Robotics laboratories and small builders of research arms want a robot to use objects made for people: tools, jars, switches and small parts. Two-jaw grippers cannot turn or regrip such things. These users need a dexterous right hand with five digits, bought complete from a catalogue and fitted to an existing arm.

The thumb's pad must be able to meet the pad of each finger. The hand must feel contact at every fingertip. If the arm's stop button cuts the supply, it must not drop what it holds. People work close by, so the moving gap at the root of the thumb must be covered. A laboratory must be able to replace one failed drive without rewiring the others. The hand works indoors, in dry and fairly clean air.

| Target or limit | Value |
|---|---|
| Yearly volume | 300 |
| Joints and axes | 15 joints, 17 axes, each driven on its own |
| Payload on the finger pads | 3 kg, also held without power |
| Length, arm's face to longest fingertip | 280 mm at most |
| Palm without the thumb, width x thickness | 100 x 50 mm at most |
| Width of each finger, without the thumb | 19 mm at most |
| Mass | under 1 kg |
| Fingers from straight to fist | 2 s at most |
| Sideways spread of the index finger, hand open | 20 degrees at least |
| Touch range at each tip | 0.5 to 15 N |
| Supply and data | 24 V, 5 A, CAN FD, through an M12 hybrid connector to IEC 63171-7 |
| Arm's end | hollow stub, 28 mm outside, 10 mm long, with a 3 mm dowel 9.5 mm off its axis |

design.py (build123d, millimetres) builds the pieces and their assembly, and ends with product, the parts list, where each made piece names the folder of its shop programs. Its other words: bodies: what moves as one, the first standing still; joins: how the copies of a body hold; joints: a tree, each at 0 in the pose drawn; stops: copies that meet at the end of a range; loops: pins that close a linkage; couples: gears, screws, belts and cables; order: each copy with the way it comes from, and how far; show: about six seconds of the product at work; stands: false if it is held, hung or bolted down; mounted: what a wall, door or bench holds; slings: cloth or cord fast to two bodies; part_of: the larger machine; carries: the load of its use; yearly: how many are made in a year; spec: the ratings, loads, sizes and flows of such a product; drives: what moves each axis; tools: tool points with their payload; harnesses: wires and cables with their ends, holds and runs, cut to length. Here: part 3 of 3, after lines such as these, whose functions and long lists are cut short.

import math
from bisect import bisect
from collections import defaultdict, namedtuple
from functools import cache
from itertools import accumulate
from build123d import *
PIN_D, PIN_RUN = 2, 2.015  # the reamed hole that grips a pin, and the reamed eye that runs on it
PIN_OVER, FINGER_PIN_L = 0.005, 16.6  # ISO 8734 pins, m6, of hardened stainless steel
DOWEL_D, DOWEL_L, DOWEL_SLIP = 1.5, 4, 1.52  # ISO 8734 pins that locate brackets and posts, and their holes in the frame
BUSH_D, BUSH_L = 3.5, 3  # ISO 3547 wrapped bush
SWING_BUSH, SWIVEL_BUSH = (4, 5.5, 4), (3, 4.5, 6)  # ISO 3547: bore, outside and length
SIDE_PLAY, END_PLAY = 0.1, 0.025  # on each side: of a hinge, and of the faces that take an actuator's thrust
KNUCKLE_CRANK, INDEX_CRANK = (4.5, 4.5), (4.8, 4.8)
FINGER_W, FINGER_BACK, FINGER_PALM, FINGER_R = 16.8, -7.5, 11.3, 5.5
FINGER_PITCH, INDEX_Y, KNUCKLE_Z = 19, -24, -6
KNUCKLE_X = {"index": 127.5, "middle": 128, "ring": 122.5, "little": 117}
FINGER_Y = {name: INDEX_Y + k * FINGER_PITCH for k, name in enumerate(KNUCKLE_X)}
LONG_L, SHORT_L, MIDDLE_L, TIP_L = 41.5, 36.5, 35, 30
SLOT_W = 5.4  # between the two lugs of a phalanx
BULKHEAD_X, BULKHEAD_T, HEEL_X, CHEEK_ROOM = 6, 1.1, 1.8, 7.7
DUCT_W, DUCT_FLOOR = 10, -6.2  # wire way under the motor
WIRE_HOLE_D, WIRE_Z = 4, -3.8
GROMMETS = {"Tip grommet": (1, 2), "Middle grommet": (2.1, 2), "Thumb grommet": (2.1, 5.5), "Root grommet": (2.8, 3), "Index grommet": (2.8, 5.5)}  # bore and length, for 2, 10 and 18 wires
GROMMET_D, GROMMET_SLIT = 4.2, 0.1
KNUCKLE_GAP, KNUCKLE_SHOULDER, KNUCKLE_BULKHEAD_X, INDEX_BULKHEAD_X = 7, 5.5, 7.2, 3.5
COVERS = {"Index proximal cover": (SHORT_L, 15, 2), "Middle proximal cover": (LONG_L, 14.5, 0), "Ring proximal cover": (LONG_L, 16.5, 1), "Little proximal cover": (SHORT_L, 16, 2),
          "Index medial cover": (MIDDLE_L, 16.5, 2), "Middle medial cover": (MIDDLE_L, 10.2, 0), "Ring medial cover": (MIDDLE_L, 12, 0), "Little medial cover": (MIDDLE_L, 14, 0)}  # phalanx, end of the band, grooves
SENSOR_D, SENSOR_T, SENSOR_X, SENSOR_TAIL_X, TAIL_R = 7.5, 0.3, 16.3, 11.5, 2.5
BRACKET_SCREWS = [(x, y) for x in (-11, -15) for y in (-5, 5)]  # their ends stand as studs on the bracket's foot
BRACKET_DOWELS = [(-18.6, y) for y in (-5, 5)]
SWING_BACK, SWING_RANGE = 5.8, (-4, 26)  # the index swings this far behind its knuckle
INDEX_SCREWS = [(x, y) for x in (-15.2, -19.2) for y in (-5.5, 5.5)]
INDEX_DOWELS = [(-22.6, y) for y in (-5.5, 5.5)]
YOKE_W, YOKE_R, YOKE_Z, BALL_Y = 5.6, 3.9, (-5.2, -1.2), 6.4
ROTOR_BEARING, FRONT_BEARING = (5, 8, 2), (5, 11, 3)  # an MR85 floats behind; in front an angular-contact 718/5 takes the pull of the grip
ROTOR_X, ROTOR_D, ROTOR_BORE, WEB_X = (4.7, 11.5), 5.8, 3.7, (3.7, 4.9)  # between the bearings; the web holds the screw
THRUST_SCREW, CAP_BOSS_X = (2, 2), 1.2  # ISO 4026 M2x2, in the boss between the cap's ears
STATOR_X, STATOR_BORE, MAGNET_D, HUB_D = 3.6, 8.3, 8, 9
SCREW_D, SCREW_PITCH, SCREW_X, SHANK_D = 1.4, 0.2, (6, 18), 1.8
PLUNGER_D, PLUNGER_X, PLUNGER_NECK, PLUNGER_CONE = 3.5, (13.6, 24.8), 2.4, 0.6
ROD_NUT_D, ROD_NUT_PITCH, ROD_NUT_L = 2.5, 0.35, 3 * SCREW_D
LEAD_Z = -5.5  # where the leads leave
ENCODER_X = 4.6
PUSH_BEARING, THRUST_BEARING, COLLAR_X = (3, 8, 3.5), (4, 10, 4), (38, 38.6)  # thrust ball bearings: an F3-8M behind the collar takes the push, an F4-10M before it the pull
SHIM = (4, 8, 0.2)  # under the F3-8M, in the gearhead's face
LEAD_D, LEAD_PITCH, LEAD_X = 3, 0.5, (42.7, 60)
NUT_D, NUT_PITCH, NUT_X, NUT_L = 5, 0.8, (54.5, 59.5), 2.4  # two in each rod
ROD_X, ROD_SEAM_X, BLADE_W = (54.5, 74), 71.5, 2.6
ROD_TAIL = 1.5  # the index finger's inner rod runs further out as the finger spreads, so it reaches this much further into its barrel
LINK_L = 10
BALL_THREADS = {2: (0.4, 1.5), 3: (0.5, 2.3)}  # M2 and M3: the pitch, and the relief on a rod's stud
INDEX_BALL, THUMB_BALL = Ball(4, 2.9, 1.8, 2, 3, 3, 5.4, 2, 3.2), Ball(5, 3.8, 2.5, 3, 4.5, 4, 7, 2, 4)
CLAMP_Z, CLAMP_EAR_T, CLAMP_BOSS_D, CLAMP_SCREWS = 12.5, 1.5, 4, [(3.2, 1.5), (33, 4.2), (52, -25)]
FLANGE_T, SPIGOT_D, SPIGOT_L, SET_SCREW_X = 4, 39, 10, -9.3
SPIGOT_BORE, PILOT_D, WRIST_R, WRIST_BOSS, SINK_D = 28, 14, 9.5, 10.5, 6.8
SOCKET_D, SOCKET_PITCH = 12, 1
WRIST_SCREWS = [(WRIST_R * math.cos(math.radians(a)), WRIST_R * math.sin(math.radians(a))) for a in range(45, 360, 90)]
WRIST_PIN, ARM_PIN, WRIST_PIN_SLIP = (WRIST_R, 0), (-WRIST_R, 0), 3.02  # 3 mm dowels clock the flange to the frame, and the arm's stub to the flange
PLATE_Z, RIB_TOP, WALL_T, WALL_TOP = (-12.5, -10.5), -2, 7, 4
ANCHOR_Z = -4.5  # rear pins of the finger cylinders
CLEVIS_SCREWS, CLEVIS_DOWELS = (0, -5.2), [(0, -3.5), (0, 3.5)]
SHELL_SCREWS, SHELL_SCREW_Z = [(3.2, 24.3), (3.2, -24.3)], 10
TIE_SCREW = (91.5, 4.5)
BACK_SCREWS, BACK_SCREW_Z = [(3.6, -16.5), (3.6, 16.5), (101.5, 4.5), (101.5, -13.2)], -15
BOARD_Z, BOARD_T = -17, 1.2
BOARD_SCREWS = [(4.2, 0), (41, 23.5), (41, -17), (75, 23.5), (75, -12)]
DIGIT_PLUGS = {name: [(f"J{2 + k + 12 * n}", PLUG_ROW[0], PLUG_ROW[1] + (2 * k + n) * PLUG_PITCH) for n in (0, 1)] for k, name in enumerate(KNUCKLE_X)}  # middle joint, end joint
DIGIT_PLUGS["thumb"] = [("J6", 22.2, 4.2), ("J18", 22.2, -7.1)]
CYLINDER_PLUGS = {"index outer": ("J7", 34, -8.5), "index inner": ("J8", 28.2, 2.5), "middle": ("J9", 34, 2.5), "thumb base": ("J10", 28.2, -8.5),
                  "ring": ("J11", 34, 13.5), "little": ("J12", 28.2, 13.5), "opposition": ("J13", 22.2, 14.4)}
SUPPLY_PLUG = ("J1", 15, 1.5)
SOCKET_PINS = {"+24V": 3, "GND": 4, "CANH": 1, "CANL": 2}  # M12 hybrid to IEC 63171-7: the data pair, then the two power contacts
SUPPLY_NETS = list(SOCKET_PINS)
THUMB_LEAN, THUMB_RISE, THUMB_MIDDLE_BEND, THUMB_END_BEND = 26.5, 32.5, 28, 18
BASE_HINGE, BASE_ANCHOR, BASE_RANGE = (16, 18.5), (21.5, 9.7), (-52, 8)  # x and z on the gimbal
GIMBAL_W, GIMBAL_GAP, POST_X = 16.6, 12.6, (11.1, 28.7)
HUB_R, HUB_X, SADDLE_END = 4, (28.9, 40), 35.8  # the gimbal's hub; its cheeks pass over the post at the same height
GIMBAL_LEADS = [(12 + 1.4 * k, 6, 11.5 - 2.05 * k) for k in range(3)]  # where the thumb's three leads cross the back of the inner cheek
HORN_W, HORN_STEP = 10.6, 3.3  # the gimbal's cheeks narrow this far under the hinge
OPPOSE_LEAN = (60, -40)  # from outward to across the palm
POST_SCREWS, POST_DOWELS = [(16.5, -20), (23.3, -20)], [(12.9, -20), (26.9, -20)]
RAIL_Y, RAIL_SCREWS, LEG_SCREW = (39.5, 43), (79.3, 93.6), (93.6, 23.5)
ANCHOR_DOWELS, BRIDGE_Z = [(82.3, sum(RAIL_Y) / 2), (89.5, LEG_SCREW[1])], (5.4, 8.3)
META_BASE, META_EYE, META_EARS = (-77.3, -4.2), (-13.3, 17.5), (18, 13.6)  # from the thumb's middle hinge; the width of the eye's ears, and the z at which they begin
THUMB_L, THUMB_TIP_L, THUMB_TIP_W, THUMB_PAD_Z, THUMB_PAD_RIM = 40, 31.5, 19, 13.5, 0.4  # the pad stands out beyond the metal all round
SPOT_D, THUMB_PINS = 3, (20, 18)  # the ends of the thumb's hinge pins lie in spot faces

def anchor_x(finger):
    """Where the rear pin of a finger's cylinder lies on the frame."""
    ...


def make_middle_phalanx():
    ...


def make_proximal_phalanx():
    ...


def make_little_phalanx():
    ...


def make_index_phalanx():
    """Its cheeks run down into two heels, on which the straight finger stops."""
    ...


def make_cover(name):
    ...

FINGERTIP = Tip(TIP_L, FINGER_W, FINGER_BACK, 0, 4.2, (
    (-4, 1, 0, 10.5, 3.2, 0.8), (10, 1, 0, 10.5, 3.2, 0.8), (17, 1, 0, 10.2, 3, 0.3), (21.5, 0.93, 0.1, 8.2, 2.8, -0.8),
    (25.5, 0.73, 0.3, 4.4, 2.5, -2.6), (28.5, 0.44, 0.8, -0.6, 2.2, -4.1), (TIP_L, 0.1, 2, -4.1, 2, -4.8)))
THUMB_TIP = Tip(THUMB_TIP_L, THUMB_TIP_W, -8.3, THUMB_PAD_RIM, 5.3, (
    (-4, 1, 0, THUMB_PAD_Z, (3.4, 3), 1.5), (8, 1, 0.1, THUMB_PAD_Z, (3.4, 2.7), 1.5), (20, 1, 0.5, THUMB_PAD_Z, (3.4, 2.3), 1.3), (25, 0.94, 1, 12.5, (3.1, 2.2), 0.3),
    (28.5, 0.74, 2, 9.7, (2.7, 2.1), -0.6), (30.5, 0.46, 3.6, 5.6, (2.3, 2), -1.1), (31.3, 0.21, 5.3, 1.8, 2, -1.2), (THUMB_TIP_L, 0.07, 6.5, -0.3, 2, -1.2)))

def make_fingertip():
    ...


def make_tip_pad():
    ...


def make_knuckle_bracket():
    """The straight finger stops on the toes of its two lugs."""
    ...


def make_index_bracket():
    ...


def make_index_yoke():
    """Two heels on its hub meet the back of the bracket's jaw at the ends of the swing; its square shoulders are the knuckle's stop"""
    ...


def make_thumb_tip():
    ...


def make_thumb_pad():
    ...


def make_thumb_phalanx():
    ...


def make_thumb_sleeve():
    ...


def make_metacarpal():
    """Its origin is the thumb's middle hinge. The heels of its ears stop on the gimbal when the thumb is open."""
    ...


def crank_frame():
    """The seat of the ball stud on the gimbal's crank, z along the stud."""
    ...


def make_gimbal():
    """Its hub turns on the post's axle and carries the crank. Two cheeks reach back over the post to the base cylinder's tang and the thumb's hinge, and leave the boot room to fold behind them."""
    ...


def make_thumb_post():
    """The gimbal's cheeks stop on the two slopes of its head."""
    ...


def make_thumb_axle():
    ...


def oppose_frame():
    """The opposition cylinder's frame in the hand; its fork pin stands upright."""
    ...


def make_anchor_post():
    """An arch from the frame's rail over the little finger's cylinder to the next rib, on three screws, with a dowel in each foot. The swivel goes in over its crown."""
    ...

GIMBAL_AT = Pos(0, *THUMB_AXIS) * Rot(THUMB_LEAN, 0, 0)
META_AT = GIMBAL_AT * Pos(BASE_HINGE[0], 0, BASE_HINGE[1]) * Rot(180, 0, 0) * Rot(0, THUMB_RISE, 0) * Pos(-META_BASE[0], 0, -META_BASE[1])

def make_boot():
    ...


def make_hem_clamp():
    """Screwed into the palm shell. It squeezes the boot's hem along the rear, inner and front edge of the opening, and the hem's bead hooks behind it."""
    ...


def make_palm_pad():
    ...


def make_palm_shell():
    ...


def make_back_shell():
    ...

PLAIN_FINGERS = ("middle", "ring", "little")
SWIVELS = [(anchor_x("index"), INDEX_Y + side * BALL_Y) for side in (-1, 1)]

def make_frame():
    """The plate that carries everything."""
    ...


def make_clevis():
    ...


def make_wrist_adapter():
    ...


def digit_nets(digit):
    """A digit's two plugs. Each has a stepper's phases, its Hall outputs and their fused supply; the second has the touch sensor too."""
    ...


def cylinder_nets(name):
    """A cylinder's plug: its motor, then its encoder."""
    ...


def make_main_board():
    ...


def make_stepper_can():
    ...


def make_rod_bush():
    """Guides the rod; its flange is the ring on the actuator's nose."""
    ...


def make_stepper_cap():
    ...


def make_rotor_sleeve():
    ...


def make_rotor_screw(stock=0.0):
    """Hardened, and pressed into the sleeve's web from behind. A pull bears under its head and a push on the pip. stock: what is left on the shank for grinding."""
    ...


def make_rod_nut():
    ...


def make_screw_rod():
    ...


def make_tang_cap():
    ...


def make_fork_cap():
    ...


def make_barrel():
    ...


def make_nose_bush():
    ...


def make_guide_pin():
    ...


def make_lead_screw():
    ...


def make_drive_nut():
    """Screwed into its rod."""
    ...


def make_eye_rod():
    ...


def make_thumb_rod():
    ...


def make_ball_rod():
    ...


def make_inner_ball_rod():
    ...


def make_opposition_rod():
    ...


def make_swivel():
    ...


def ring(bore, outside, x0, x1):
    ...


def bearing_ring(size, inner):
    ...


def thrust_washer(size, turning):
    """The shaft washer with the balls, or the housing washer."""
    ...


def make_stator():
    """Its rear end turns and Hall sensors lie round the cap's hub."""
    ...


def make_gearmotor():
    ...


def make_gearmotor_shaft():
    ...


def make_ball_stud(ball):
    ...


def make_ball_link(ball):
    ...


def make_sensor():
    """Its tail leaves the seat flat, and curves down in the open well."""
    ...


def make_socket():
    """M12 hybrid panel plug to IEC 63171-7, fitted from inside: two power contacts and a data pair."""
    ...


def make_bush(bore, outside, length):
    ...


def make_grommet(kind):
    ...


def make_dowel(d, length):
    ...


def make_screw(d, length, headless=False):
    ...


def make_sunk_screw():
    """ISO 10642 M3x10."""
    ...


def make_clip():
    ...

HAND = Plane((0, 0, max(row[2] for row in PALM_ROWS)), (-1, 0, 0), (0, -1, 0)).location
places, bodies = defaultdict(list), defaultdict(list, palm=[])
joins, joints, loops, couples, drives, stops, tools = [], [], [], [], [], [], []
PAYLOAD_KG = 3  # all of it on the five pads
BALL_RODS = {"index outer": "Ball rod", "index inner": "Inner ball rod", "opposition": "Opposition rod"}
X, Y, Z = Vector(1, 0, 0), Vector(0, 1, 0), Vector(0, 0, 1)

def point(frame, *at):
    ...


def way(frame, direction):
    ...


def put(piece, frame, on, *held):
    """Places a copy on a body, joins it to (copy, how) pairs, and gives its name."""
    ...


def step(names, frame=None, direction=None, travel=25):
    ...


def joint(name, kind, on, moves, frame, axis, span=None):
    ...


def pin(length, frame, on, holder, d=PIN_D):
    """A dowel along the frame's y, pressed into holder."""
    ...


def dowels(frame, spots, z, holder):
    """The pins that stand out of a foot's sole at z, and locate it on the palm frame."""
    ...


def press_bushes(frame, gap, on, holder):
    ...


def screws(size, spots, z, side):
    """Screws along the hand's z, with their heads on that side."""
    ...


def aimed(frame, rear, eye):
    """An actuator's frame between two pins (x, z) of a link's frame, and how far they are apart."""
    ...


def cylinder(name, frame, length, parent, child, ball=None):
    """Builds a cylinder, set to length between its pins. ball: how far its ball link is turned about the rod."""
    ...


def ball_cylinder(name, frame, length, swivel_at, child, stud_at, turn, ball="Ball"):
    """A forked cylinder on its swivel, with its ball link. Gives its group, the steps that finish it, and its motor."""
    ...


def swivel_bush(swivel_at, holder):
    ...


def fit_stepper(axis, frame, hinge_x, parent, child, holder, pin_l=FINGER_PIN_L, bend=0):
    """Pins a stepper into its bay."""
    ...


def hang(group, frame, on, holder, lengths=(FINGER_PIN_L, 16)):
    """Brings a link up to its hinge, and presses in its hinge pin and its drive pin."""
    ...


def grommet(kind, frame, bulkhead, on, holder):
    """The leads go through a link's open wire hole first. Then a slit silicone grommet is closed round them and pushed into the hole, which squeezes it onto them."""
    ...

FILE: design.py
def tip_group(digit, frame, metal, pad, shape):
    on = f"{digit} tip"
    core = put(metal, frame, on)
    sensor = put("Touch sensor", frame, on, (core, "glue"))
    leads[on] = sensor, frame
    cushion = put(pad, frame, on, (core, "glue"))
    tools.append({"on": cushion, "at": point(frame, SENSOR_X, 0, shape.stations[2][3]), "payload_kg": PAYLOAD_KG / len(DIGIT_PLUGS)})
    return {"group": on, "steps": [step(core), step(sensor, frame, Z), grommet("Tip grommet", frame, BULKHEAD_X, on, core), step(cushion, frame, Z)]}, core


def finger(name):
    """Builds a finger from its tip to its root. Gives its group, its root piece and that piece's frame."""
    length = LONG_L if name in ("middle", "ring") else SHORT_L
    first, second, last = f"{name} proximal", f"{name} medial", f"{name} tip"
    root = HAND * Pos(KNUCKLE_X[name], FINGER_Y[name], KNUCKLE_Z)
    middle, end = root * Pos(length, 0, 0), root * Pos(length + MIDDLE_L, 0, 0)
    a = put({"index": "Index phalanx", "little": "Little phalanx"}.get(name, "Proximal phalanx"), root, first)
    b = put("Middle phalanx", middle, second)
    joint(f"{name} knuckle", "hinge", "index yoke" if name == "index" else "palm", first, root, -Y, (0, 90))
    joint(f"{name} middle joint", "hinge", first, second, middle, -Y, (0, 90))
    joint(f"{name} end joint", "hinge", second, last, end, -Y, (0, 80))
    tip_steps, c = tip_group(name, end, "Fingertip", "Tip pad", FINGERTIP)
    stops.extend([{"joint": f"{name} middle joint", "at": 0, "between": [b, a]}, {"joint": f"{name} end joint", "at": 0, "between": [c, b]}])
    outer = {"group": second, "steps": [tip_steps, step(b), *press_bushes(end, SLOT_W, second, b), *fit_stepper(f"{name} end joint", middle, MIDDLE_L, second, last, b),
                                        *hang(last, end, last, c), grommet("Middle grommet", middle, BULKHEAD_X, second, b)]}
    lining = grommet("Index grommet", root, INDEX_BULKHEAD_X, first, a) if name == "index" else grommet("Root grommet", root, KNUCKLE_BULKHEAD_X, first, a)
    whole = {"group": name, "steps": [outer, step(a), *press_bushes(middle, SLOT_W, first, a),
                                      *fit_stepper(f"{name} middle joint", root, length, first, second, a), *hang(second, middle, second, b), lining]}
    covers.extend(put(f"{on.capitalize()} cover", frame, on, (link, "glue")) for on, frame, link in ((first, root, a), (second, middle, b)))
    links[name] = (a, root), (b, middle), (c, end)
    return whole, a, root


leads, links, grips, covers = {}, {}, {}, []
FRAME = put("Palm frame", HAND, "palm")
order = [step(FRAME), *(swivel_bush(HAND * Pos(x, y, ANCHOR_Z) * Rot(0, 90, 0), FRAME) for x, y in SWIVELS)]

# Middle, ring and little finger: each is pinned to its bracket and cylinder on the bench, and screwed on from behind.
for name in PLAIN_FINGERS:
    group, phalanx, root = finger(name)
    x, y = KNUCKLE_X[name], FINGER_Y[name]
    at, length = aimed(root, (anchor_x(name) - x, ANCHOR_Z - KNUCKLE_Z), KNUCKLE_CRANK)
    ram, motor, _ = cylinder(name, at, length, "palm", f"{name} proximal")
    drives.append({"joint": f"{name} knuckle", "by": [motor, motor.replace("-", " shaft-")], "rated": 0.45, "peak": 0.73, "speed": 60})
    bracket, clevis = put("Knuckle bracket", root, "palm"), put("Clevis", HAND * Pos(anchor_x(name), y, ANCHOR_Z), "palm")
    hinge_pin, drive_pin = pin(FINGER_PIN_L, root, f"{name} proximal", phalanx), pin(10, root * Pos(KNUCKLE_CRANK[0], 0, KNUCKLE_CRANK[1]), f"{name} proximal", phalanx)
    stops.append({"joint": f"{name} knuckle", "at": 0, "between": [phalanx, bracket]})
    order += [{"group": f"{name} module", "steps": [
        group, ram, step(bracket), *press_bushes(root, FINGER_W - 2 * BUSH_L, "palm", bracket), step("@" + name, root, X, 30), step(hinge_pin, root, Y),
        step("@" + ram["group"], at, -X, 40), step(drive_pin, root, Y), step(clevis, root, -X), step(pin(10, at, "palm", clevis), root, Y),
        dowels(HAND * Pos(x, y), BRACKET_DOWELS, PLATE_Z[1], bracket), dowels(HAND * Pos(anchor_x(name), y), CLEVIS_DOWELS, PLATE_Z[1], clevis)]},
        step(f"@{name} module", HAND, Z, 40),
        screws("M1.6x5", [(x + u, y + v) for u, v in BRACKET_SCREWS], PLATE_Z[0], -1), screws("M2x5", [(anchor_x(name) + u, y) for u in CLEVIS_SCREWS], PLATE_Z[0], -1)]

# Index finger: two cylinders bend it together and swing it against each other. As it bends to 90 degrees, the controller narrows its outward swing to 15.
root = HAND * Pos(KNUCKLE_X["index"], INDEX_Y, KNUCKLE_Z)
swing = root * Pos(-SWING_BACK, 0, sum(YOKE_Z) / 2) * Rot(90, 0, 0)
joint("index swing", "hinge", "palm", "index yoke", swing, -Y, SWING_RANGE)  # 15 degrees each way from a spread of 11; past -1 the middle finger must be curled
group, phalanx, root = finger("index")
bracket, yoke = put("Index bracket", root, "palm"), put("Index yoke", root, "index yoke")
stops += [{"joint": "index knuckle", "at": 0, "between": [phalanx, yoke]}, *({"joint": "index swing", "at": angle, "between": [yoke, bracket]} for angle in SWING_RANGE)]
module = [group, step(yoke), step(put("Swing bush", swing, "index yoke", (yoke, "press")), root, Z), step(bracket, root, -X), step(pin(6.5, swing, "palm", bracket, SWING_BUSH[0]), root, Z),
          dowels(root, INDEX_DOWELS, PLATE_Z[1] - KNUCKLE_Z, bracket), step("@index", root, X, 30), step(pin(10, root, "index proximal", phalanx), root, Y)]
clips = []

for name, side, axis in (("index outer", -1, "index swing"), ("index inner", 1, "index knuckle")):
    at, length = aimed(root * Pos(0, side * BALL_Y, 0), (anchor_x("index") - KNUCKLE_X["index"], ANCHOR_Z - KNUCKLE_Z), INDEX_CRANK)
    stud_at = root * Pos(INDEX_CRANK[0], side * (BALL_Y - INDEX_BALL.stand), INDEX_CRANK[1]) * Rot(-90 * side, 0, 0)
    ram, (swivel, clip), link, fork_pin, motor = ball_cylinder(name, at, length, HAND * Pos(anchor_x("index"), INDEX_Y + side * BALL_Y, ANCHOR_Z) * Rot(0, 90, 0), "index proximal", stud_at, 0)
    ram["steps"] += [step(swivel["put"], root, -X), fork_pin]
    drives.append({"joint": axis, "by": [motor, motor.replace("-", " shaft-")], "rated": 0.95, "peak": 1.5, "speed": 54, "with": "index knuckle" if side < 0 else "index swing"})
    module += [ram, step(link, root, Y * side), step("@" + ram["group"], at, -X, 40)]
    clips.append(clip)
order += [{"group": "index module", "steps": module}, step("@index module", HAND, Z, 40), *clips,
          screws("M1.6x4", [(KNUCKLE_X["index"] + u, INDEX_Y + v) for u, v in INDEX_SCREWS], PLATE_Z[0], -1)]

# Thumb gimbal, turned by the cylinder that lies slantwise across the palm.
gimbal_at = HAND * GIMBAL_AT
post, gimbal = put("Thumb post", HAND, "palm"), put("Gimbal", gimbal_at, "thumb gimbal")
joint("thumb opposition", "hinge", "palm", "thumb gimbal", gimbal_at, -X, [THUMB_LEAN - lean for lean in OPPOSE_LEAN])
stops += [{"joint": "thumb opposition", "at": THUMB_LEAN - lean, "between": [gimbal, post]} for lean in OPPOSE_LEAN]
bushes = [step(put("Swing bush", gimbal_at * Pos(x - side * (SWING_BUSH[2] / 2 + SIDE_PLAY), 0, 0) * Rot(0, 0, 90), "thumb gimbal", (gimbal, "press")), HAND, X * side, 10) for x, side in zip(HUB_X, (-1, 1))]
module = [{"group": "gimbal", "steps": [step(gimbal), *bushes]}, step(post), dowels(HAND, POST_DOWELS, PLATE_Z[1], post),
          step(put("Shim", gimbal_at * Pos(POST_X[1], 0, 0), "palm"), HAND, X, 10), step("@gimbal", HAND, X, 30),
          step(put("Thumb axle", gimbal_at * Pos(HUB_X[1] + 2 * END_PLAY, 0, 0), "palm", (post, "press")), HAND, X, 30)]
at, length = oppose_frame()
stud_at = gimbal_at * crank_frame()
ram, swivel_steps, link, fork_pin, motor = ball_cylinder("opposition", HAND * at, length, HAND * at * Rot(0, 90, 0), "thumb gimbal", stud_at, 90, "Thumb ball")
drives.append({"joint": "thumb opposition", "by": [motor, motor.replace("-", " shaft-")], "rated": 0.7, "peak": 1.12, "speed": 40})
anchor = put("Anchor post", HAND, "palm")
module += [step(link, stud_at, Z, 15), ram, step("@opposition cylinder", HAND * at, -X, 30),
           {"group": "anchor", "steps": [step(anchor), dowels(HAND, ANCHOR_DOWELS, RIB_TOP, anchor), swivel_bush(HAND * at * Rot(0, 90, 0), anchor), *swivel_steps]}, step("@anchor", HAND * at, -X, 25), fork_pin]
order += [{"group": "thumb base", "steps": module}, step("@thumb base", HAND, Z, 50), screws("M2.5x8", POST_SCREWS, PLATE_Z[0], -1),
          *(screws(size, [(x, sum(RAIL_Y) / 2)], z, 1) for size, x, z in zip(("M2x8", "M2x16"), RAIL_SCREWS, (1, BRIDGE_Z[1]))), screws("M2x12", [LEG_SCREW], PLATE_Z[1], -1)]

# Board and wrist.
BOARD = put("Main board", HAND * Pos(0, 0, BOARD_Z), "palm")
ADAPTER, SOCKET = put("Wrist adapter", HAND, "palm"), put("Socket", HAND * Pos(-FLANGE_T, 0, 0), "palm")
set_screws = [HAND * Pos(SET_SCREW_X, 0, 0) * Rot(90 * k, 0, 0) * Pos(0, 0, SPIGOT_D / 2 - 0.3) for k in range(4)]
PALM_SHELL, BACK_SHELL = put("Palm shell", HAND, "palm"), put("Back shell", HAND, "palm")
order += [step(BOARD, HAND, -Z), screws("M1.6x5", BOARD_SCREWS, BOARD_Z, -1), step(pin(6, HAND * Pos(0.5, *WRIST_PIN) * Rot(0, 0, 90), "palm", FRAME, 3), HAND, -X, 10),
          {"group": "wrist", "steps": [step(ADAPTER), step(SOCKET, HAND, X), *[step(put("Set screw", at, "palm"), at, Z, 10) for at in set_screws]]}, step("@wrist", HAND, -X),
          step([put("Screw M3x10", HAND * Pos(SINK_D / 2 - 3.36 - FLANGE_T, y, z) * Rot(0, -90, 0), "palm") for y, z in WRIST_SCREWS], HAND, -X)]

# Thumb: built like a finger, with the base cylinder in its metacarpal, then pinned to the gimbal and plugged in while the hand is open.
# The boot's hem is clamped into the palm shell on the bench. The boot is drawn over the thumb as that shell goes on, its flank is hooked under the frame's ledge,
# and the back shell closes on it. Its four folds give 28 of the 34 mm that the opening thumb asks; the silicone stretches the rest.
meta_at = HAND * META_AT
middle = meta_at * Rot(0, -THUMB_MIDDLE_BEND, 0)
end = middle * Pos(THUMB_L, 0, 0) * Rot(0, -THUMB_END_BEND, 0)
base = meta_at * Pos(META_BASE[0], 0, META_BASE[1])
a, b = put("Metacarpal", meta_at, "thumb metacarpal"), put("Thumb phalanx", middle, "thumb proximal")
joint("thumb base", "hinge", "thumb gimbal", "thumb metacarpal", base, -Y, BASE_RANGE)
joint("thumb middle joint", "hinge", "thumb metacarpal", "thumb proximal", middle, -Y, (-THUMB_MIDDLE_BEND, 80 - THUMB_MIDDLE_BEND))
joint("thumb end joint", "hinge", "thumb proximal", "thumb tip", end, -Y, (-THUMB_END_BEND, 80 - THUMB_END_BEND))
tip_steps, c = tip_group("thumb", end, "Thumb tip", "Thumb pad", THUMB_TIP)
links["thumb"] = (a, meta_at), (b, middle), (c, end)
stops += [{"joint": "thumb base", "at": BASE_RANGE[0], "between": [a, gimbal]},
          {"joint": "thumb middle joint", "at": -THUMB_MIDDLE_BEND, "between": [b, a]}, {"joint": "thumb end joint", "at": -THUMB_END_BEND, "between": [c, b]}]
rear = (META_AT.inverse() * GIMBAL_AT * Pos(BASE_ANCHOR[0], 0, BASE_ANCHOR[1])).position
at, length = aimed(meta_at, (rear.X, rear.Z), META_EYE)
ram, motor, _ = cylinder("thumb base", at, length, "thumb gimbal", "thumb metacarpal")
drives.append({"joint": "thumb base", "by": [motor, motor.replace("-", " shaft-")], "rated": 0.82, "peak": 1.3, "speed": 38})
eye = at * Pos(length, 0, 0)
outer = {"group": "thumb proximal", "steps": [
    tip_steps, step(b), *press_bushes(end, SLOT_W, "thumb proximal", b),
    *fit_stepper("thumb end joint", middle, THUMB_L, "thumb proximal", "thumb tip", b, THUMB_PINS[1], THUMB_END_BEND),
    step(put("Thumb sleeve", middle, "thumb proximal", (b, "glue")), middle, X, 45), *hang("thumb tip", end, "thumb tip", c, [THUMB_PINS[1]] * 2),
    grommet("Thumb grommet", middle, BULKHEAD_X, "thumb proximal", b)]}
order += [{"group": "thumb", "steps": [
    outer, ram, step(a), *press_bushes(base, HORN_W + 2 * SIDE_PLAY, "thumb metacarpal", a),
    *press_bushes(meta_at, SLOT_W, "thumb metacarpal", a), *fit_stepper("thumb middle joint", meta_at, 0, "thumb metacarpal", "thumb proximal", a, THUMB_PINS[0], THUMB_MIDDLE_BEND),
    *hang("thumb proximal", middle, "thumb proximal", b, [THUMB_PINS[0]] * 2), step("@thumb base cylinder", meta_at, Z),
    step(pin(META_EARS[0], eye, "thumb metacarpal", a), meta_at, Y)]},
    step("@thumb", at, X, 40), step([pin(FINGER_PIN_L, at, "thumb gimbal", gimbal), pin(FINGER_PIN_L, base, "thumb gimbal", gimbal)], gimbal_at, -Y),
    {"group": "palm side", "steps": [step(PALM_SHELL), step(put("Thumb boot", HAND, "thumb metacarpal", (a, "snap"), (PALM_SHELL, "snap")), HAND, -Y, 60),
                                     step(put("Hem clamp", HAND, "palm"), HAND, -Z), screws("M1.6x4", CLAMP_SCREWS, CLAMP_Z, -1)]},
    {"put": ["@palm side"], "path": [way(HAND, (0, 0, 3)), way(HAND, (0, 50, 35))]}, screws("M1.6x10", SHELL_SCREWS, SHELL_SCREW_Z, 1), screws("M2.5x20", [TIE_SCREW], PLATE_Z[0], -1),
    step(BACK_SHELL, HAND, -Z, 40), screws("M2x6", BACK_SCREWS, BACK_SCREW_Z, -1),
    step(covers, HAND, Z, 15), step(put("Palm pad", HAND, "palm", (PALM_SHELL, "glue")), HAND, Z, 8)]

if __name__ == "__main__":
    def copies(name, piece):
        return [place * piece for place in places[name]]

    assembly = Compound(children=[
        *copies("Palm frame", make_frame()),  # Palm frame
        *copies("Palm shell", make_palm_shell()),  # Palm shell
        *copies("Back shell", make_back_shell()),  # Back shell
        *copies("Palm pad", make_palm_pad()),  # Palm pad
        *copies("Wrist adapter", make_wrist_adapter()),  # Wrist adapter
        *copies("Main board", make_main_board()),  # Main board
        *copies("Clevis", make_clevis()),  # Clevis
        *copies("Knuckle bracket", make_knuckle_bracket()),  # Knuckle bracket
        *copies("Index bracket", make_index_bracket()),  # Index bracket
        *copies("Index yoke", make_index_yoke()),  # Index yoke
        *copies("Index phalanx", make_index_phalanx()),  # Index phalanx
        *copies("Proximal phalanx", make_proximal_phalanx()),  # Proximal phalanx
        *copies("Little phalanx", make_little_phalanx()),  # Little phalanx
        *copies("Middle phalanx", make_middle_phalanx()),  # Middle phalanx
        *copies("Fingertip", make_fingertip()),  # Fingertip
        *copies("Tip pad", make_tip_pad()),  # Tip pad
        *copies("Index proximal cover", make_cover("Index proximal cover")),  # Index proximal cover
        *copies("Middle proximal cover", make_cover("Middle proximal cover")),  # Middle proximal cover
        *copies("Ring proximal cover", make_cover("Ring proximal cover")),  # Ring proximal cover
        *copies("Little proximal cover", make_cover("Little proximal cover")),  # Little proximal cover
        *copies("Index medial cover", make_cover("Index medial cover")),  # Index medial cover
        *copies("Middle medial cover", make_cover("Middle medial cover")),  # Middle medial cover
        *copies("Ring medial cover", make_cover("Ring medial cover")),  # Ring medial cover
        *copies("Little medial cover", make_cover("Little medial cover")),  # Little medial cover
        *copies("Thumb post", make_thumb_post()),  # Thumb post
        *copies("Thumb axle", make_thumb_axle()),  # Thumb axle
        *copies("Anchor post", make_anchor_post()),  # Anchor post
        *copies("Gimbal", make_gimbal()),  # Gimbal
        *copies("Metacarpal", make_metacarpal()),  # Metacarpal
        *copies("Thumb phalanx", make_thumb_phalanx()),  # Thumb phalanx
        *copies("Thumb sleeve", make_thumb_sleeve()),  # Thumb sleeve
        *copies("Thumb tip", make_thumb_tip()),  # Thumb tip
        *copies("Thumb pad", make_thumb_pad()),  # Thumb pad
        *copies("Thumb boot", make_boot()),  # Thumb boot
        *copies("Hem clamp", make_hem_clamp()),  # Hem clamp
        *copies("Stepper can", make_stepper_can()),  # Stepper can
        *copies("Stepper cap", make_stepper_cap()),  # Stepper cap
        *copies("Rotor sleeve", make_rotor_sleeve()),  # Rotor sleeve
        *copies("Rotor screw", make_rotor_screw()),  # Rotor screw
        *copies("Rod nut", make_rod_nut()),  # Rod nut
        *copies("Rod bush", make_rod_bush()),  # Rod bush
        *copies("Screw rod", make_screw_rod()),  # Screw rod
        *copies("Tang cap", make_tang_cap()),  # Tang cap
        *copies("Fork cap", make_fork_cap()),  # Fork cap
        *copies("Barrel", make_barrel()),  # Barrel
        *copies("Nose bush", make_nose_bush()),  # Nose bush
        *copies("Guide pin", make_guide_pin()),  # Guide pin
        *copies("Lead screw", make_lead_screw()),  # Lead screw
        *copies("Drive nut", make_drive_nut()),  # Drive nut
        *copies("Eye rod", make_eye_rod()),  # Eye rod
        *copies("Thumb rod", make_thumb_rod()),  # Thumb rod
        *copies("Ball rod", make_ball_rod()),  # Ball rod
        *copies("Inner ball rod", make_inner_ball_rod()),  # Inner ball rod
        *copies("Opposition rod", make_opposition_rod()),  # Opposition rod
        *copies("Swivel", make_swivel()),  # Swivel
        *copies("Stator", make_stator()),  # Stator
        *copies("Rotor magnet", ring(ROTOR_D + 0.05, MAGNET_D, ROTOR_X[0] + 0.2, ROTOR_X[1] - 0.2)),  # Rotor magnet
        *copies("Rotor bearing inner ring", bearing_ring(ROTOR_BEARING, True)),  # Rotor bearing inner ring
        *copies("Rotor bearing outer ring", bearing_ring(ROTOR_BEARING, False)),  # Rotor bearing outer ring
        *copies("Front bearing inner ring", bearing_ring(FRONT_BEARING, True)),  # Front bearing inner ring
        *copies("Front bearing outer ring", bearing_ring(FRONT_BEARING, False)),  # Front bearing outer ring
        *copies("Push bearing inner ring", thrust_washer(PUSH_BEARING, True)),  # Push bearing inner ring
        *copies("Push bearing outer ring", thrust_washer(PUSH_BEARING, False)),  # Push bearing outer ring
        *copies("Thrust bearing inner ring", thrust_washer(THRUST_BEARING, True)),  # Thrust bearing inner ring
        *copies("Thrust bearing outer ring", thrust_washer(THRUST_BEARING, False)),  # Thrust bearing outer ring
        *copies("Shim", ring(*SHIM[:2], 0, SHIM[2])),  # Shim
        *copies("Thrust screw", make_screw(*THRUST_SCREW, True)),  # Thrust screw
        *copies("Gearmotor", make_gearmotor()),  # Gearmotor
        *copies("Gearmotor shaft", make_gearmotor_shaft()),  # Gearmotor shaft
        *copies("Opposition gearmotor", make_gearmotor()),  # Opposition gearmotor
        *copies("Opposition gearmotor shaft", make_gearmotor_shaft()),  # Opposition gearmotor shaft
        *copies("Ball link", make_ball_link(INDEX_BALL)),  # Ball link
        *copies("Ball stud", make_ball_stud(INDEX_BALL)),  # Ball stud
        *copies("Thumb ball link", make_ball_link(THUMB_BALL)),  # Thumb ball link
        *copies("Thumb ball stud", make_ball_stud(THUMB_BALL)),  # Thumb ball stud
        *copies("Touch sensor", make_sensor()),  # Touch sensor
        *copies("Socket", make_socket()),  # Socket
        *copies("Bush", make_bush(PIN_D, BUSH_D, BUSH_L)),  # Bush
        *copies("Swing bush", make_bush(*SWING_BUSH)),  # Swing bush
        *copies("Swivel bush", make_bush(*SWIVEL_BUSH)),  # Swivel bush
        *copies("Tip grommet", make_grommet("Tip grommet")),  # Tip grommet
        *copies("Middle grommet", make_grommet("Middle grommet")),  # Middle grommet
        *copies("Thumb grommet", make_grommet("Thumb grommet")),  # Thumb grommet
        *copies("Root grommet", make_grommet("Root grommet")),  # Root grommet
        *copies("Index grommet", make_grommet("Index grommet")),  # Index grommet
        *copies("E-clip", make_clip()),  # E-clip
        *copies("Pin 1.5x4", make_dowel(DOWEL_D, DOWEL_L)),  # Pin 1.5x4
        *copies("Pin 2x10", make_dowel(2, 10)),  # Pin 2x10
        *copies("Pin 2x16", make_dowel(2, 16)),  # Pin 2x16
        *copies("Pin 2x16.6", make_dowel(2, FINGER_PIN_L)),  # Pin 2x16.6
        *copies("Pin 2x18", make_dowel(2, 18)),  # Pin 2x18
        *copies("Pin 2x20", make_dowel(2, 20)),  # Pin 2x20
        *copies("Pin 3x6", make_dowel(3, 6)),  # Pin 3x6
        *copies("Pin 4x6.5", make_dowel(4, 6.5)),  # Pin 4x6.5
        *copies("Screw M1.6x4", make_screw(1.6, 4)),  # Screw M1.6x4
        *copies("Screw M1.6x5", make_screw(1.6, 5)),  # Screw M1.6x5
        *copies("Screw M1.6x10", make_screw(1.6, 10)),  # Screw M1.6x10
        *copies("Screw M2x5", make_screw(2, 5)),  # Screw M2x5
        *copies("Screw M2x6", make_screw(2, 6)),  # Screw M2x6
        *copies("Screw M2x8", make_screw(2, 8)),  # Screw M2x8
        *copies("Screw M2x12", make_screw(2, 12)),  # Screw M2x12
        *copies("Screw M2x16", make_screw(2, 16)),  # Screw M2x16
        *copies("Screw M2.5x8", make_screw(2.5, 8)),  # Screw M2.5x8
        *copies("Screw M2.5x20", make_screw(2.5, 20)),  # Screw M2.5x20
        *copies("Screw M3x10", make_sunk_screw()),  # Screw M3x10
        *copies("Set screw", make_screw(5, 5, True)),  # Set screw
    ])


def made(material, finish, *names):
    return {name: {"folder": name.lower().replace(" ", "_"), "material": material, "finish": finish} for name in names}


def thread(male, d, pitch, x0, x1):
    return {"threads": [{"male": male, "d": d, "pitch": pitch, "from": [x0, 0, 0], "to": [x1, 0, 0]}]}


def ball_joint(name, ball, grams):
    unit = {"bought": f"ball link M{ball.thread} with {ball.d} mm hardened ball stud M{ball.thread}", "finish": "stainless steel", "material": "steel", "grams": grams}
    pitch = BALL_THREADS[ball.thread][0]
    stud = {"male": True, "d": ball.thread, "pitch": pitch, "from": [0, 0, 0], "to": [0, 0, -ball.reach]}
    return {f"{name} link": unit | thread(False, ball.thread, pitch, -LINK_L, -4.5), f"{name} stud": unit | {"threads": [stud]}}


STEPPER = "frameless two-phase stepper motor 13 x 8 with two Hall sensors, 18 degrees, NdFeB rotor, 80 ohm, 0.1 A a phase, 3.3 mN m, with eight AWG36 leads"
GEARMOTORS = {name: f"coreless DC gear motor 12 mm, 24 V 0.15 A, two stages {ratio}:1, {torque} mN m, with magnetic encoder" for name, ratio, torque in (("Gearmotor", 16, 25), ("Opposition gearmotor", 28, 44))}
BEARINGS = [("Rotor", "ball bearing MR85 5x8x2", (0.1, 0.2)), ("Front", "angular-contact ball bearing 718/5 5x11x3, 25 degrees", (0.4, 0.8)),
            ("Push", "thrust ball bearing F3-8M 3x8x3.5", (0.6, 0.3)), ("Thrust", "thrust ball bearing F4-10M 4x10x4", (1, 0.5))]
pieces = {
    **made("aluminium 6061-T6", "#7d8799 anodised aluminium", "Palm shell", "Back shell"),
    **made("aluminium 7075-T6", "#7d8799 anodised aluminium", "Index phalanx", "Proximal phalanx", "Little phalanx", "Middle phalanx", "Fingertip", "Metacarpal", "Thumb phalanx", "Thumb tip"),
    **made("aluminium 7075-T6", "#525866 anodised aluminium", "Palm frame", "Clevis", "Knuckle bracket", "Index bracket", "Thumb post", "Anchor post", "Gimbal", "Hem clamp"),
    **made("aluminium 6061-T6", "#2a2a2c anodised aluminium", "Wrist adapter"),
    **made("stainless steel 304", "stainless steel", "Stepper can", "Stepper cap", "Tang cap", "Fork cap", "Barrel"),
    **made("stainless steel 303", "stainless steel", "Screw rod", "Lead screw", "Eye rod", "Thumb rod", *BALL_RODS.values(), "Index yoke"),
    **made("stainless steel 420", "stainless steel", "Rotor screw", "Swivel", "Thumb axle"),
    **made("stainless steel 430", "stainless steel", "Rotor sleeve"),
    **made("phosphor bronze", "bronze", "Rod nut", "Drive nut", "Nose bush", "Guide pin"),
    **made("nickel silver", "nickel", "Rod bush"),
    **made("PC-ABS", "#d2d1cf plastic", *COVERS),
    **made("silicone", "#d2d1cf rubber", "Palm pad", "Tip pad", "Thumb pad", "Thumb sleeve", "Thumb boot"),
    **made("FR4", "green", "Main board"),
    "Stator": {"bought": STEPPER, "finish": "copper", "material": "steel", "grams": 3.3},
    "Rotor magnet": {"bought": STEPPER, "finish": "blackened steel", "material": "steel", "grams": 0.9},
    **{name: {"bought": unit, "finish": "stainless steel", "material": "stainless steel 304", "grams": 17} for name, unit in GEARMOTORS.items()},
    **{f"{name} shaft": {"bought": unit, "finish": "steel", "material": "steel", "grams": 0.4} for name, unit in GEARMOTORS.items()},
    **{f"{kind} bearing {side} ring": {"bought": name, "finish": "steel", "material": "steel", "grams": g} for kind, name, grams in BEARINGS for side, g in zip(("inner", "outer"), grams)},
    **ball_joint("Ball", INDEX_BALL, 0.45),
    **ball_joint("Thumb ball", THUMB_BALL, 0.8),
    "Touch sensor": {"bought": "force-sensing resistor 7.5 mm, 0.2 to 20 N, with solder tabs", "finish": "#b8742a plastic", "material": "polyimide", "grams": 0.1},
    "Socket": {"bought": "M12 hybrid panel connector, IEC 63171-7, two power contacts 63 V 12 A and a data pair", "finish": "nickel", "material": "brass", "grams": 8,
               **thread(True, SOCKET_D, SOCKET_PITCH, 0, 6)},
    **{name: {"bought": "wrapped plain bush ISO 3547 {}x{}x{}, PTFE lined".format(*size), "finish": "steel", "material": "bronze", "grams": g}
       for name, size, g in (("Bush", (PIN_D, BUSH_D, BUSH_L), 0.15), ("Swing bush", SWING_BUSH, 0.35), ("Swivel bush", SWIVEL_BUSH, 0.4))},
    **{name: {"bought": f"slit silicone grommet {bore}x{GROMMET_D}x{length}", "finish": "black rubber", "material": "silicone"} for name, (bore, length) in GROMMETS.items()},
    "Shim": {"bought": "precision shim washer {}x{}x{}, chosen in steps of 0.01".format(*SHIM), "finish": "stainless steel", "material": "stainless steel 304"},
    "Thrust screw": {"bought": "ISO4026 M{}x{}".format(*THRUST_SCREW)},
    "E-clip": {"bought": "DIN6799 2.3"},
    "Set screw": {"bought": "ISO4026 M5x5", "finish": "blackened steel"},
    **{name: {"bought": name.replace("Pin", "hardened stainless dowel pin, m6,"), "finish": "steel", "material": "stainless steel 420"} for name in places if name.startswith("Pin ")},
    **{name: {"bought": name.replace("Screw", "ISO4762")} for name in places if name.startswith("Screw M")},
    "Screw M3x10": {"bought": "ISO10642 M3x10"},
}
for name, *size in (("Rotor screw", True, SCREW_D, SCREW_PITCH, *SCREW_X), ("Rod nut", False, SCREW_D, SCREW_PITCH, PLUNGER_X[0], PLUNGER_X[0] + ROD_NUT_L),
                    ("Rod nut", True, ROD_NUT_D, ROD_NUT_PITCH, PLUNGER_X[0], PLUNGER_X[0] + ROD_NUT_L), ("Screw rod", False, ROD_NUT_D, ROD_NUT_PITCH, PLUNGER_X[0], PLUNGER_X[0] + ROD_NUT_L),
                    ("Lead screw", True, LEAD_D, LEAD_PITCH, *LEAD_X), ("Drive nut", False, LEAD_D, LEAD_PITCH, NUT_X[0], NUT_X[0] + NUT_L), ("Drive nut", True, NUT_D, NUT_PITCH, NUT_X[0], NUT_X[0] + NUT_L),
                    *((piece, False, NUT_D, NUT_PITCH, *NUT_X) for piece in ("Eye rod", "Thumb rod", "Ball rod", "Opposition rod")), ("Inner ball rod", False, NUT_D, NUT_PITCH, *(x - ROD_TAIL for x in NUT_X)),
                    *((piece, True, ball.thread, BALL_THREADS[ball.thread][0], ROD_X[1] + 2, ROD_X[1] + 5) for piece, ball in zip(BALL_RODS.values(), (INDEX_BALL, INDEX_BALL, THUMB_BALL)))):
    pieces[name].setdefault("threads", []).extend(thread(*size)["threads"])
pieces["Thumb boot"]["flexible"] = pieces["Thumb sleeve"]["flexible"] = pieces["Stepper can"]["set"] = True


# ======== Wiring
# 24 V and CAN FD come from the arm through the M12 socket (12 A), AWG18 wires and J1 (JST VH, 10 A) to a 5 A slow fuse. The arm's supply must give 5 A:
# at rated torque the hand draws 10 x 0.067 + 7 x 0.15 + 0.08 = 1.8 A, and for the second in which all 17 axes push at their limits 10 x 0.267 + 7 x 0.25 + 0.08 = 4.5 A.
# The arm's stop button cuts this rail; the screws lock themselves, so no axis has a brake.
# 3.3 V, 0.5 A comes from the board's converter, for the controller and the sensors. It leaves the board only through twelve 50 mA resettable fuses, one for each digit and cylinder.
# Each of the ten steppers has a dual H-bridge with a sleep and a boost line of its own (0.1 A a phase, 0.2 for a second, off at rest) and two Hall inputs.
# The controller sums each winding's heat from its current and time, and rests it.
# Each stepper's own eight leads run unbroken to its own plug (J2 to J6, J14 to J18), which is pressed on once they are threaded; the end joint's plug also takes
# the touch sensor to an analogue input. These plugs are JST XSR (0.2 A) and, upright for the thumb, SUR; the contacts of both are made for AWG36.
# Each of the seven gear motors has an H-bridge with PWM and a current reading (0.15 A, limited to 0.25), and its encoder a quadrature counter, reached through its own lead (J7 to J13).
FINE_WIRE, LEAD_WIRE = "AWG36 flex", "AWG32 flex"
# Free lengths. End joint: through the outer phalanx, to its motor, over the middle joint, through the inner phalanx, over the root joint, to the plug.
END_RUNS = {"index": (17, 8.5, 25, 18.5, 32, 27), "middle": (17, 8.5, 25, 22, 30, 27), "ring": (17, 8.5, 25, 22, 30, 21), "little": (17, 8.5, 25, 17, 30, 17), "thumb": (18.5, 13, 23, 22, 32, 60)}
# Middle joint: to its motor, over the root joint, to the plug.
MIDDLE_RUNS = {"index": (11, 32, 25), "middle": (15, 32, 27), "ring": (15, 32, 23), "little": (8, 32, 20), "thumb": (16, 28, 64)}


def spot(frame, at, direction, word="along"):
    return {"at": point(frame, *at), word: way(frame, Vector(direction).normalized())}


def glued(copy, frame, at, along=(1, 0, 0)):
    return {"by": "glue", "on": copy, **spot(frame, at, along), **({} if copy in (FRAME, gimbal) else {"after": copy})}


def lead_end(unit, x, z, count, pitch=0.66):
    """Where a unit's own leads leave it backward, in rows of two."""
    copy, frame = leads[unit]
    pins = {str(k + 1): point(frame, x, (k % 2 - 0.5) * pitch, z + (k // 2 - (count - 2) / 4) * pitch) for k in range(count)}
    return {"on": copy, "by": "lead", **spot(frame, (x, 0, z), -X, "out"), "pins": pins}


def stepper_end(axis):
    """Two rows of four: the phases; the Hall outputs, their supply and ground."""
    copy, frame = leads[axis]
    return lead_end(axis, STATOR_X, LEAD_Z, 8) | {"pins": {str(k + 1): point(frame, STATOR_X, (k % 4 - 1.5) * 0.66, LEAD_Z + (k // 4 - 0.5) * 0.66) for k in range(8)}}


def led(frame, *spots):
    return [point(frame, *at) for at in spots]


def way_home(digit, side, over, last):
    """The holds and the run from a digit's root to the board. Its two leads lie side by side."""
    (a, root), y = links[digit][0], 1.05 * side
    if digit == "thumb":
        holds = {"h4": glued(a, root, (-32, y, DUCT_FLOOR + 1.4)), "h5": glued(a, root, (-66, y, DUCT_FLOOR + 1.4)), "h6": glued(gimbal, gimbal_at, GIMBAL_LEADS[side > 0], Y)}
        down = [(16, -11.5, 25), (20, -8, 15), (24, -6, 8), (23, -7, 0)] if side > 0 else [(15, -12, 27), (19, -7, 17), (23, -2, 8), (24, 3, 0)]
        return holds, ["h4", 35, "h5", over, *led(gimbal_at, (16, -y, 21.5), (11.5, -y, 18), (11, -y - 0.5, 12.5 - side)), "h6", last, *led(HAND, *down), "plug"]
    under = PLATE_Z[0] - KNUCKLE_Z - 1.35
    grip = grips[a] | {"at": point(Pos(grips[a]["at"]), *way(root, Y * 0.45 * side))}
    return {"h4": grip, "h5": glued(FRAME, root, (-17, y, under if digit == "index" else under + 1.5))}, ["h4", over, *led(root, (-2, y, under)), "h5", last, "plug"]


def stepper_harness(digit, k, ends, holds, runs):
    """k: 0 for a digit's middle joint, 1 for its end joint, whose plug takes the touch sensor's two wires as well."""
    axis = f"{digit} {('middle', 'end')[k]} joint"
    plug = {"board": BOARD, "ref": DIGIT_PLUGS[digit][k][0], "fitted_in_place": True, "mm2": 0.033, "keyed": "8 and 10 poles; each reaches only its own digit's socket"}
    kinds = [("black", 0.1), ("grey", 0.1)] * 2 + [("black", 0.001), ("grey", 0.001), ("grey", 0.01), ("black", 0.01), ("grey", 0.001), ("black", 0.001)]
    return {"name": axis.capitalize(), "after": "@thumb" if digit == "thumb" else BOARD, "ends": {"plug": plug, "motor": stepper_end(axis), **ends}, "holds": holds, "runs": runs,
            "wires": [[net, f"plug.{n}", f"motor.{n}" if n <= 8 else f"touch.{n - 8}", f"{FINE_WIRE} {colour}", amps] for n, (net, (colour, amps)) in enumerate(zip(digit_nets(digit)[k], kinds), 1)]}


def middle_harness(digit):
    first, *rest = MIDDLE_RUNS[digit]
    holds, home = way_home(digit, -1, *rest)
    return stepper_harness(digit, 0, {}, holds, [["motor", first, "h4"], home])


def end_harness(digit):
    """Runs under the motors and behind each hinge pin, tacked down with silicone before each joint and gripped by a grommet after it."""
    (a, root), (b, middle), (c, _) = links[digit]
    low, free = DUCT_FLOOR + 1.1, END_RUNS[digit]
    holds, home = way_home(digit, 1, *free[4:])
    holds |= {"h0": grips[c], "h1": glued(b, middle, ((THUMB_L if digit == "thumb" else MIDDLE_L) - 12, 3.6, low)), "h2": grips[b], "h3": glued(a, root if digit == "thumb" else middle, (-12, 3.6, low))}
    touch = lead_end(f"{digit} tip", SENSOR_TAIL_X - 0.7, WIRE_Z, 2)
    return stepper_harness(digit, 1, {"touch": touch | {"by": "solder", "after": touch["on"]}}, holds,
                           [["touch", 2.7, "h0", 25, "h1", free[0], *led(middle, (16, 3, low)), "h2"], ["motor", free[1], "h2"], ["h2", free[2], "h3", free[3], "h4"], home])


CYLINDER_WAYS = {"index outer": [45, (43, -29, 0), (38, -20, 0.5), (35, -11, -1)], "index inner": [45, (42, -15, 0), (33, -3, 1), (28, 2, -2)], "middle": [32, (44, -3, 0), (36, 2, -0.5)],
                 "ring": [26, (38, 13.5, -1)], "little": [40, (36, 29, 0), (29, 17, 0)], "opposition": [85, (78, 34, 10), (55, 25, 6), (30, 15, 5), (21, 11, 0)], "thumb base": [55, (21, -11, 24), (27, -7, 14), (28, -8, 3)]}

def cylinder_harness(name):
    motor, (free, *spots) = lead_end(name, ENCODER_X, 3.7, 6), CYLINDER_WAYS[name]
    if name == "opposition":
        copy, frame = leads[name]
        motor = {"on": copy, "by": "lead", **spot(frame, (ENCODER_X + 1.2, 0, 4.5), Z, "out"), "pins": {str(k + 1): point(frame, ENCODER_X + 0.5 + k // 2 * 0.7, k % 2 * 0.7 - 0.35, 4.5) for k in range(6)}}
    holds, start = {}, []
    if name == "thumb base":  # back between the gimbal's cheeks, clear of the stop under them
        holds, start = {"cheek": glued(gimbal, gimbal_at, GIMBAL_LEADS[2], Y)}, [19, *led(gimbal_at, (18.5, -0.8, 12.3), (15, 0.3, 8.3)), "cheek"]
    kinds = [("red", 0.15), ("black", 0.15), ("orange", 0.01), ("brown", 0.01), ("yellow", 0.001), ("white", 0.001)]
    return {"name": f"{name.capitalize()} cylinder", "after": "@thumb" if name == "thumb base" else BOARD,
            "ends": {"motor": motor, "plug": {"board": BOARD, "ref": CYLINDER_PLUGS[name][0], "fitted_in_place": True, "keyed": "numbered sleeve"}},
            "holds": holds, "runs": [["motor", *start, free, *led(HAND, *spots), "plug"]],
            "wires": [[net, f"plug.{k}", f"motor.{k}", f"{LEAD_WIRE} {colour}", amps] for k, (net, (colour, amps)) in enumerate(zip(cylinder_nets(name), kinds), 1)]}


supply_harness = {"name": "Supply", "after": "@wrist",
                  "ends": {"socket": {"on": SOCKET, "by": "solder", **spot(HAND, (4, 0, 0), X, "out"), "pins": {str(k + 1): point(HAND, 4, 1.7 - k % 2 * 3.4, k // 2 * 3.4 - 1.7) for k in range(4)}},
                           "plug": {"board": BOARD, "ref": SUPPLY_PLUG[0], "fitted_in_place": True}},
                  "runs": [["socket", 62, *led(HAND, (12, 9, 3), (19, 12, 9), (17, 6, 12), (15, 1.5, 7)), "plug"]],
                  "wires": [[net, f"socket.{SOCKET_PINS[net]}", f"plug.{k}", f"{size} silicone {colour}", amps] for k, (net, (size, colour, amps)) in
                            enumerate(zip(SUPPLY_NETS, (("AWG18", "red", 1.8), ("AWG18", "black", 1.8), ("AWG22", "yellow", 0.05), ("AWG22", "green", 0.05))), 1)]}


def curl(knuckle, middle, end, names=KNUCKLE_X):
    return {f"{name} {axis}": angle for name in names for axis, angle in (("knuckle", knuckle), ("middle joint", middle), ("end joint", end))}


def thumb(opposition, base, middle, end):
    return {"thumb opposition": opposition, "thumb base": base, "thumb middle joint": middle, "thumb end joint": end}


product = {
    "name": "Dexterous robot hand, 17 axes",
    "yearly": 300,
    "pieces": pieces,
    "bodies": bodies,
    "joins": joins,
    "joints": joints,
    "stops": stops,
    "loops": loops,
    "couples": couples,
    "drives": drives,
    "tools": tools,
    "slings": [["Thumb boot-1", "palm", "thumb metacarpal"]],  # caught at its neck and clamped at its hem, it folds and unfolds; it is listed with the metacarpal's body
    "harnesses": [supply_harness, *map(end_harness, DIGIT_PLUGS), *map(middle_harness, DIGIT_PLUGS), *map(cylinder_harness, CYLINDER_PLUGS)],
    "order": order,
    "show": [{"move": {**curl(4, 4, 4), **thumb(-32, -40, -25, -15), "index swing": 22}, "seconds": 1.2},
             {"move": {**curl(78, 80, 55), **thumb(-25, -40, -10, 0), "index swing": 0}, "seconds": 1.6},
             {"move": thumb(0, -32, 20, 35), "seconds": 0.8},
             {"move": thumb(-25, -40, -10, 0), "seconds": 0.8},
             {"move": {**curl(8, 10, 5), **thumb(-15, -30, -10, 0)}, "seconds": 1.3},
             {"move": {**curl(63, 9, 9, ["index"]), **thumb(26, 5.1, -27, -17)}, "seconds": 1.1},
             {"move": {**curl(8, 10, 5), **curl(62, 10, 10, ["little"]), **thumb(65, -6.1, -24, -14)}, "seconds": 1.1},
             {"move": {**curl(0, 0, 0), **thumb(0, 0, 0, 0)}, "seconds": 1.8}],
    "stands": False,
    "mounted": [ADAPTER],
    "part_of": "robot arm",
    "carries": [{"on": ["Palm pad-1"], "newtons": 30, "way": way(HAND, -Z)}],
    "spec": {"grams": 900,
             "volts": 24, "watts": 43,  # all 17 motors at their rated torque; 108 W for a second at their current limits
             "loads": [{"on": f"Tip pad-{k}", "newtons": 7.5, "way": way(HAND, -Z)} for k in range(1, 5)]},  # the rated 3 kg on the tips of straight fingers, held by the locked screws
}
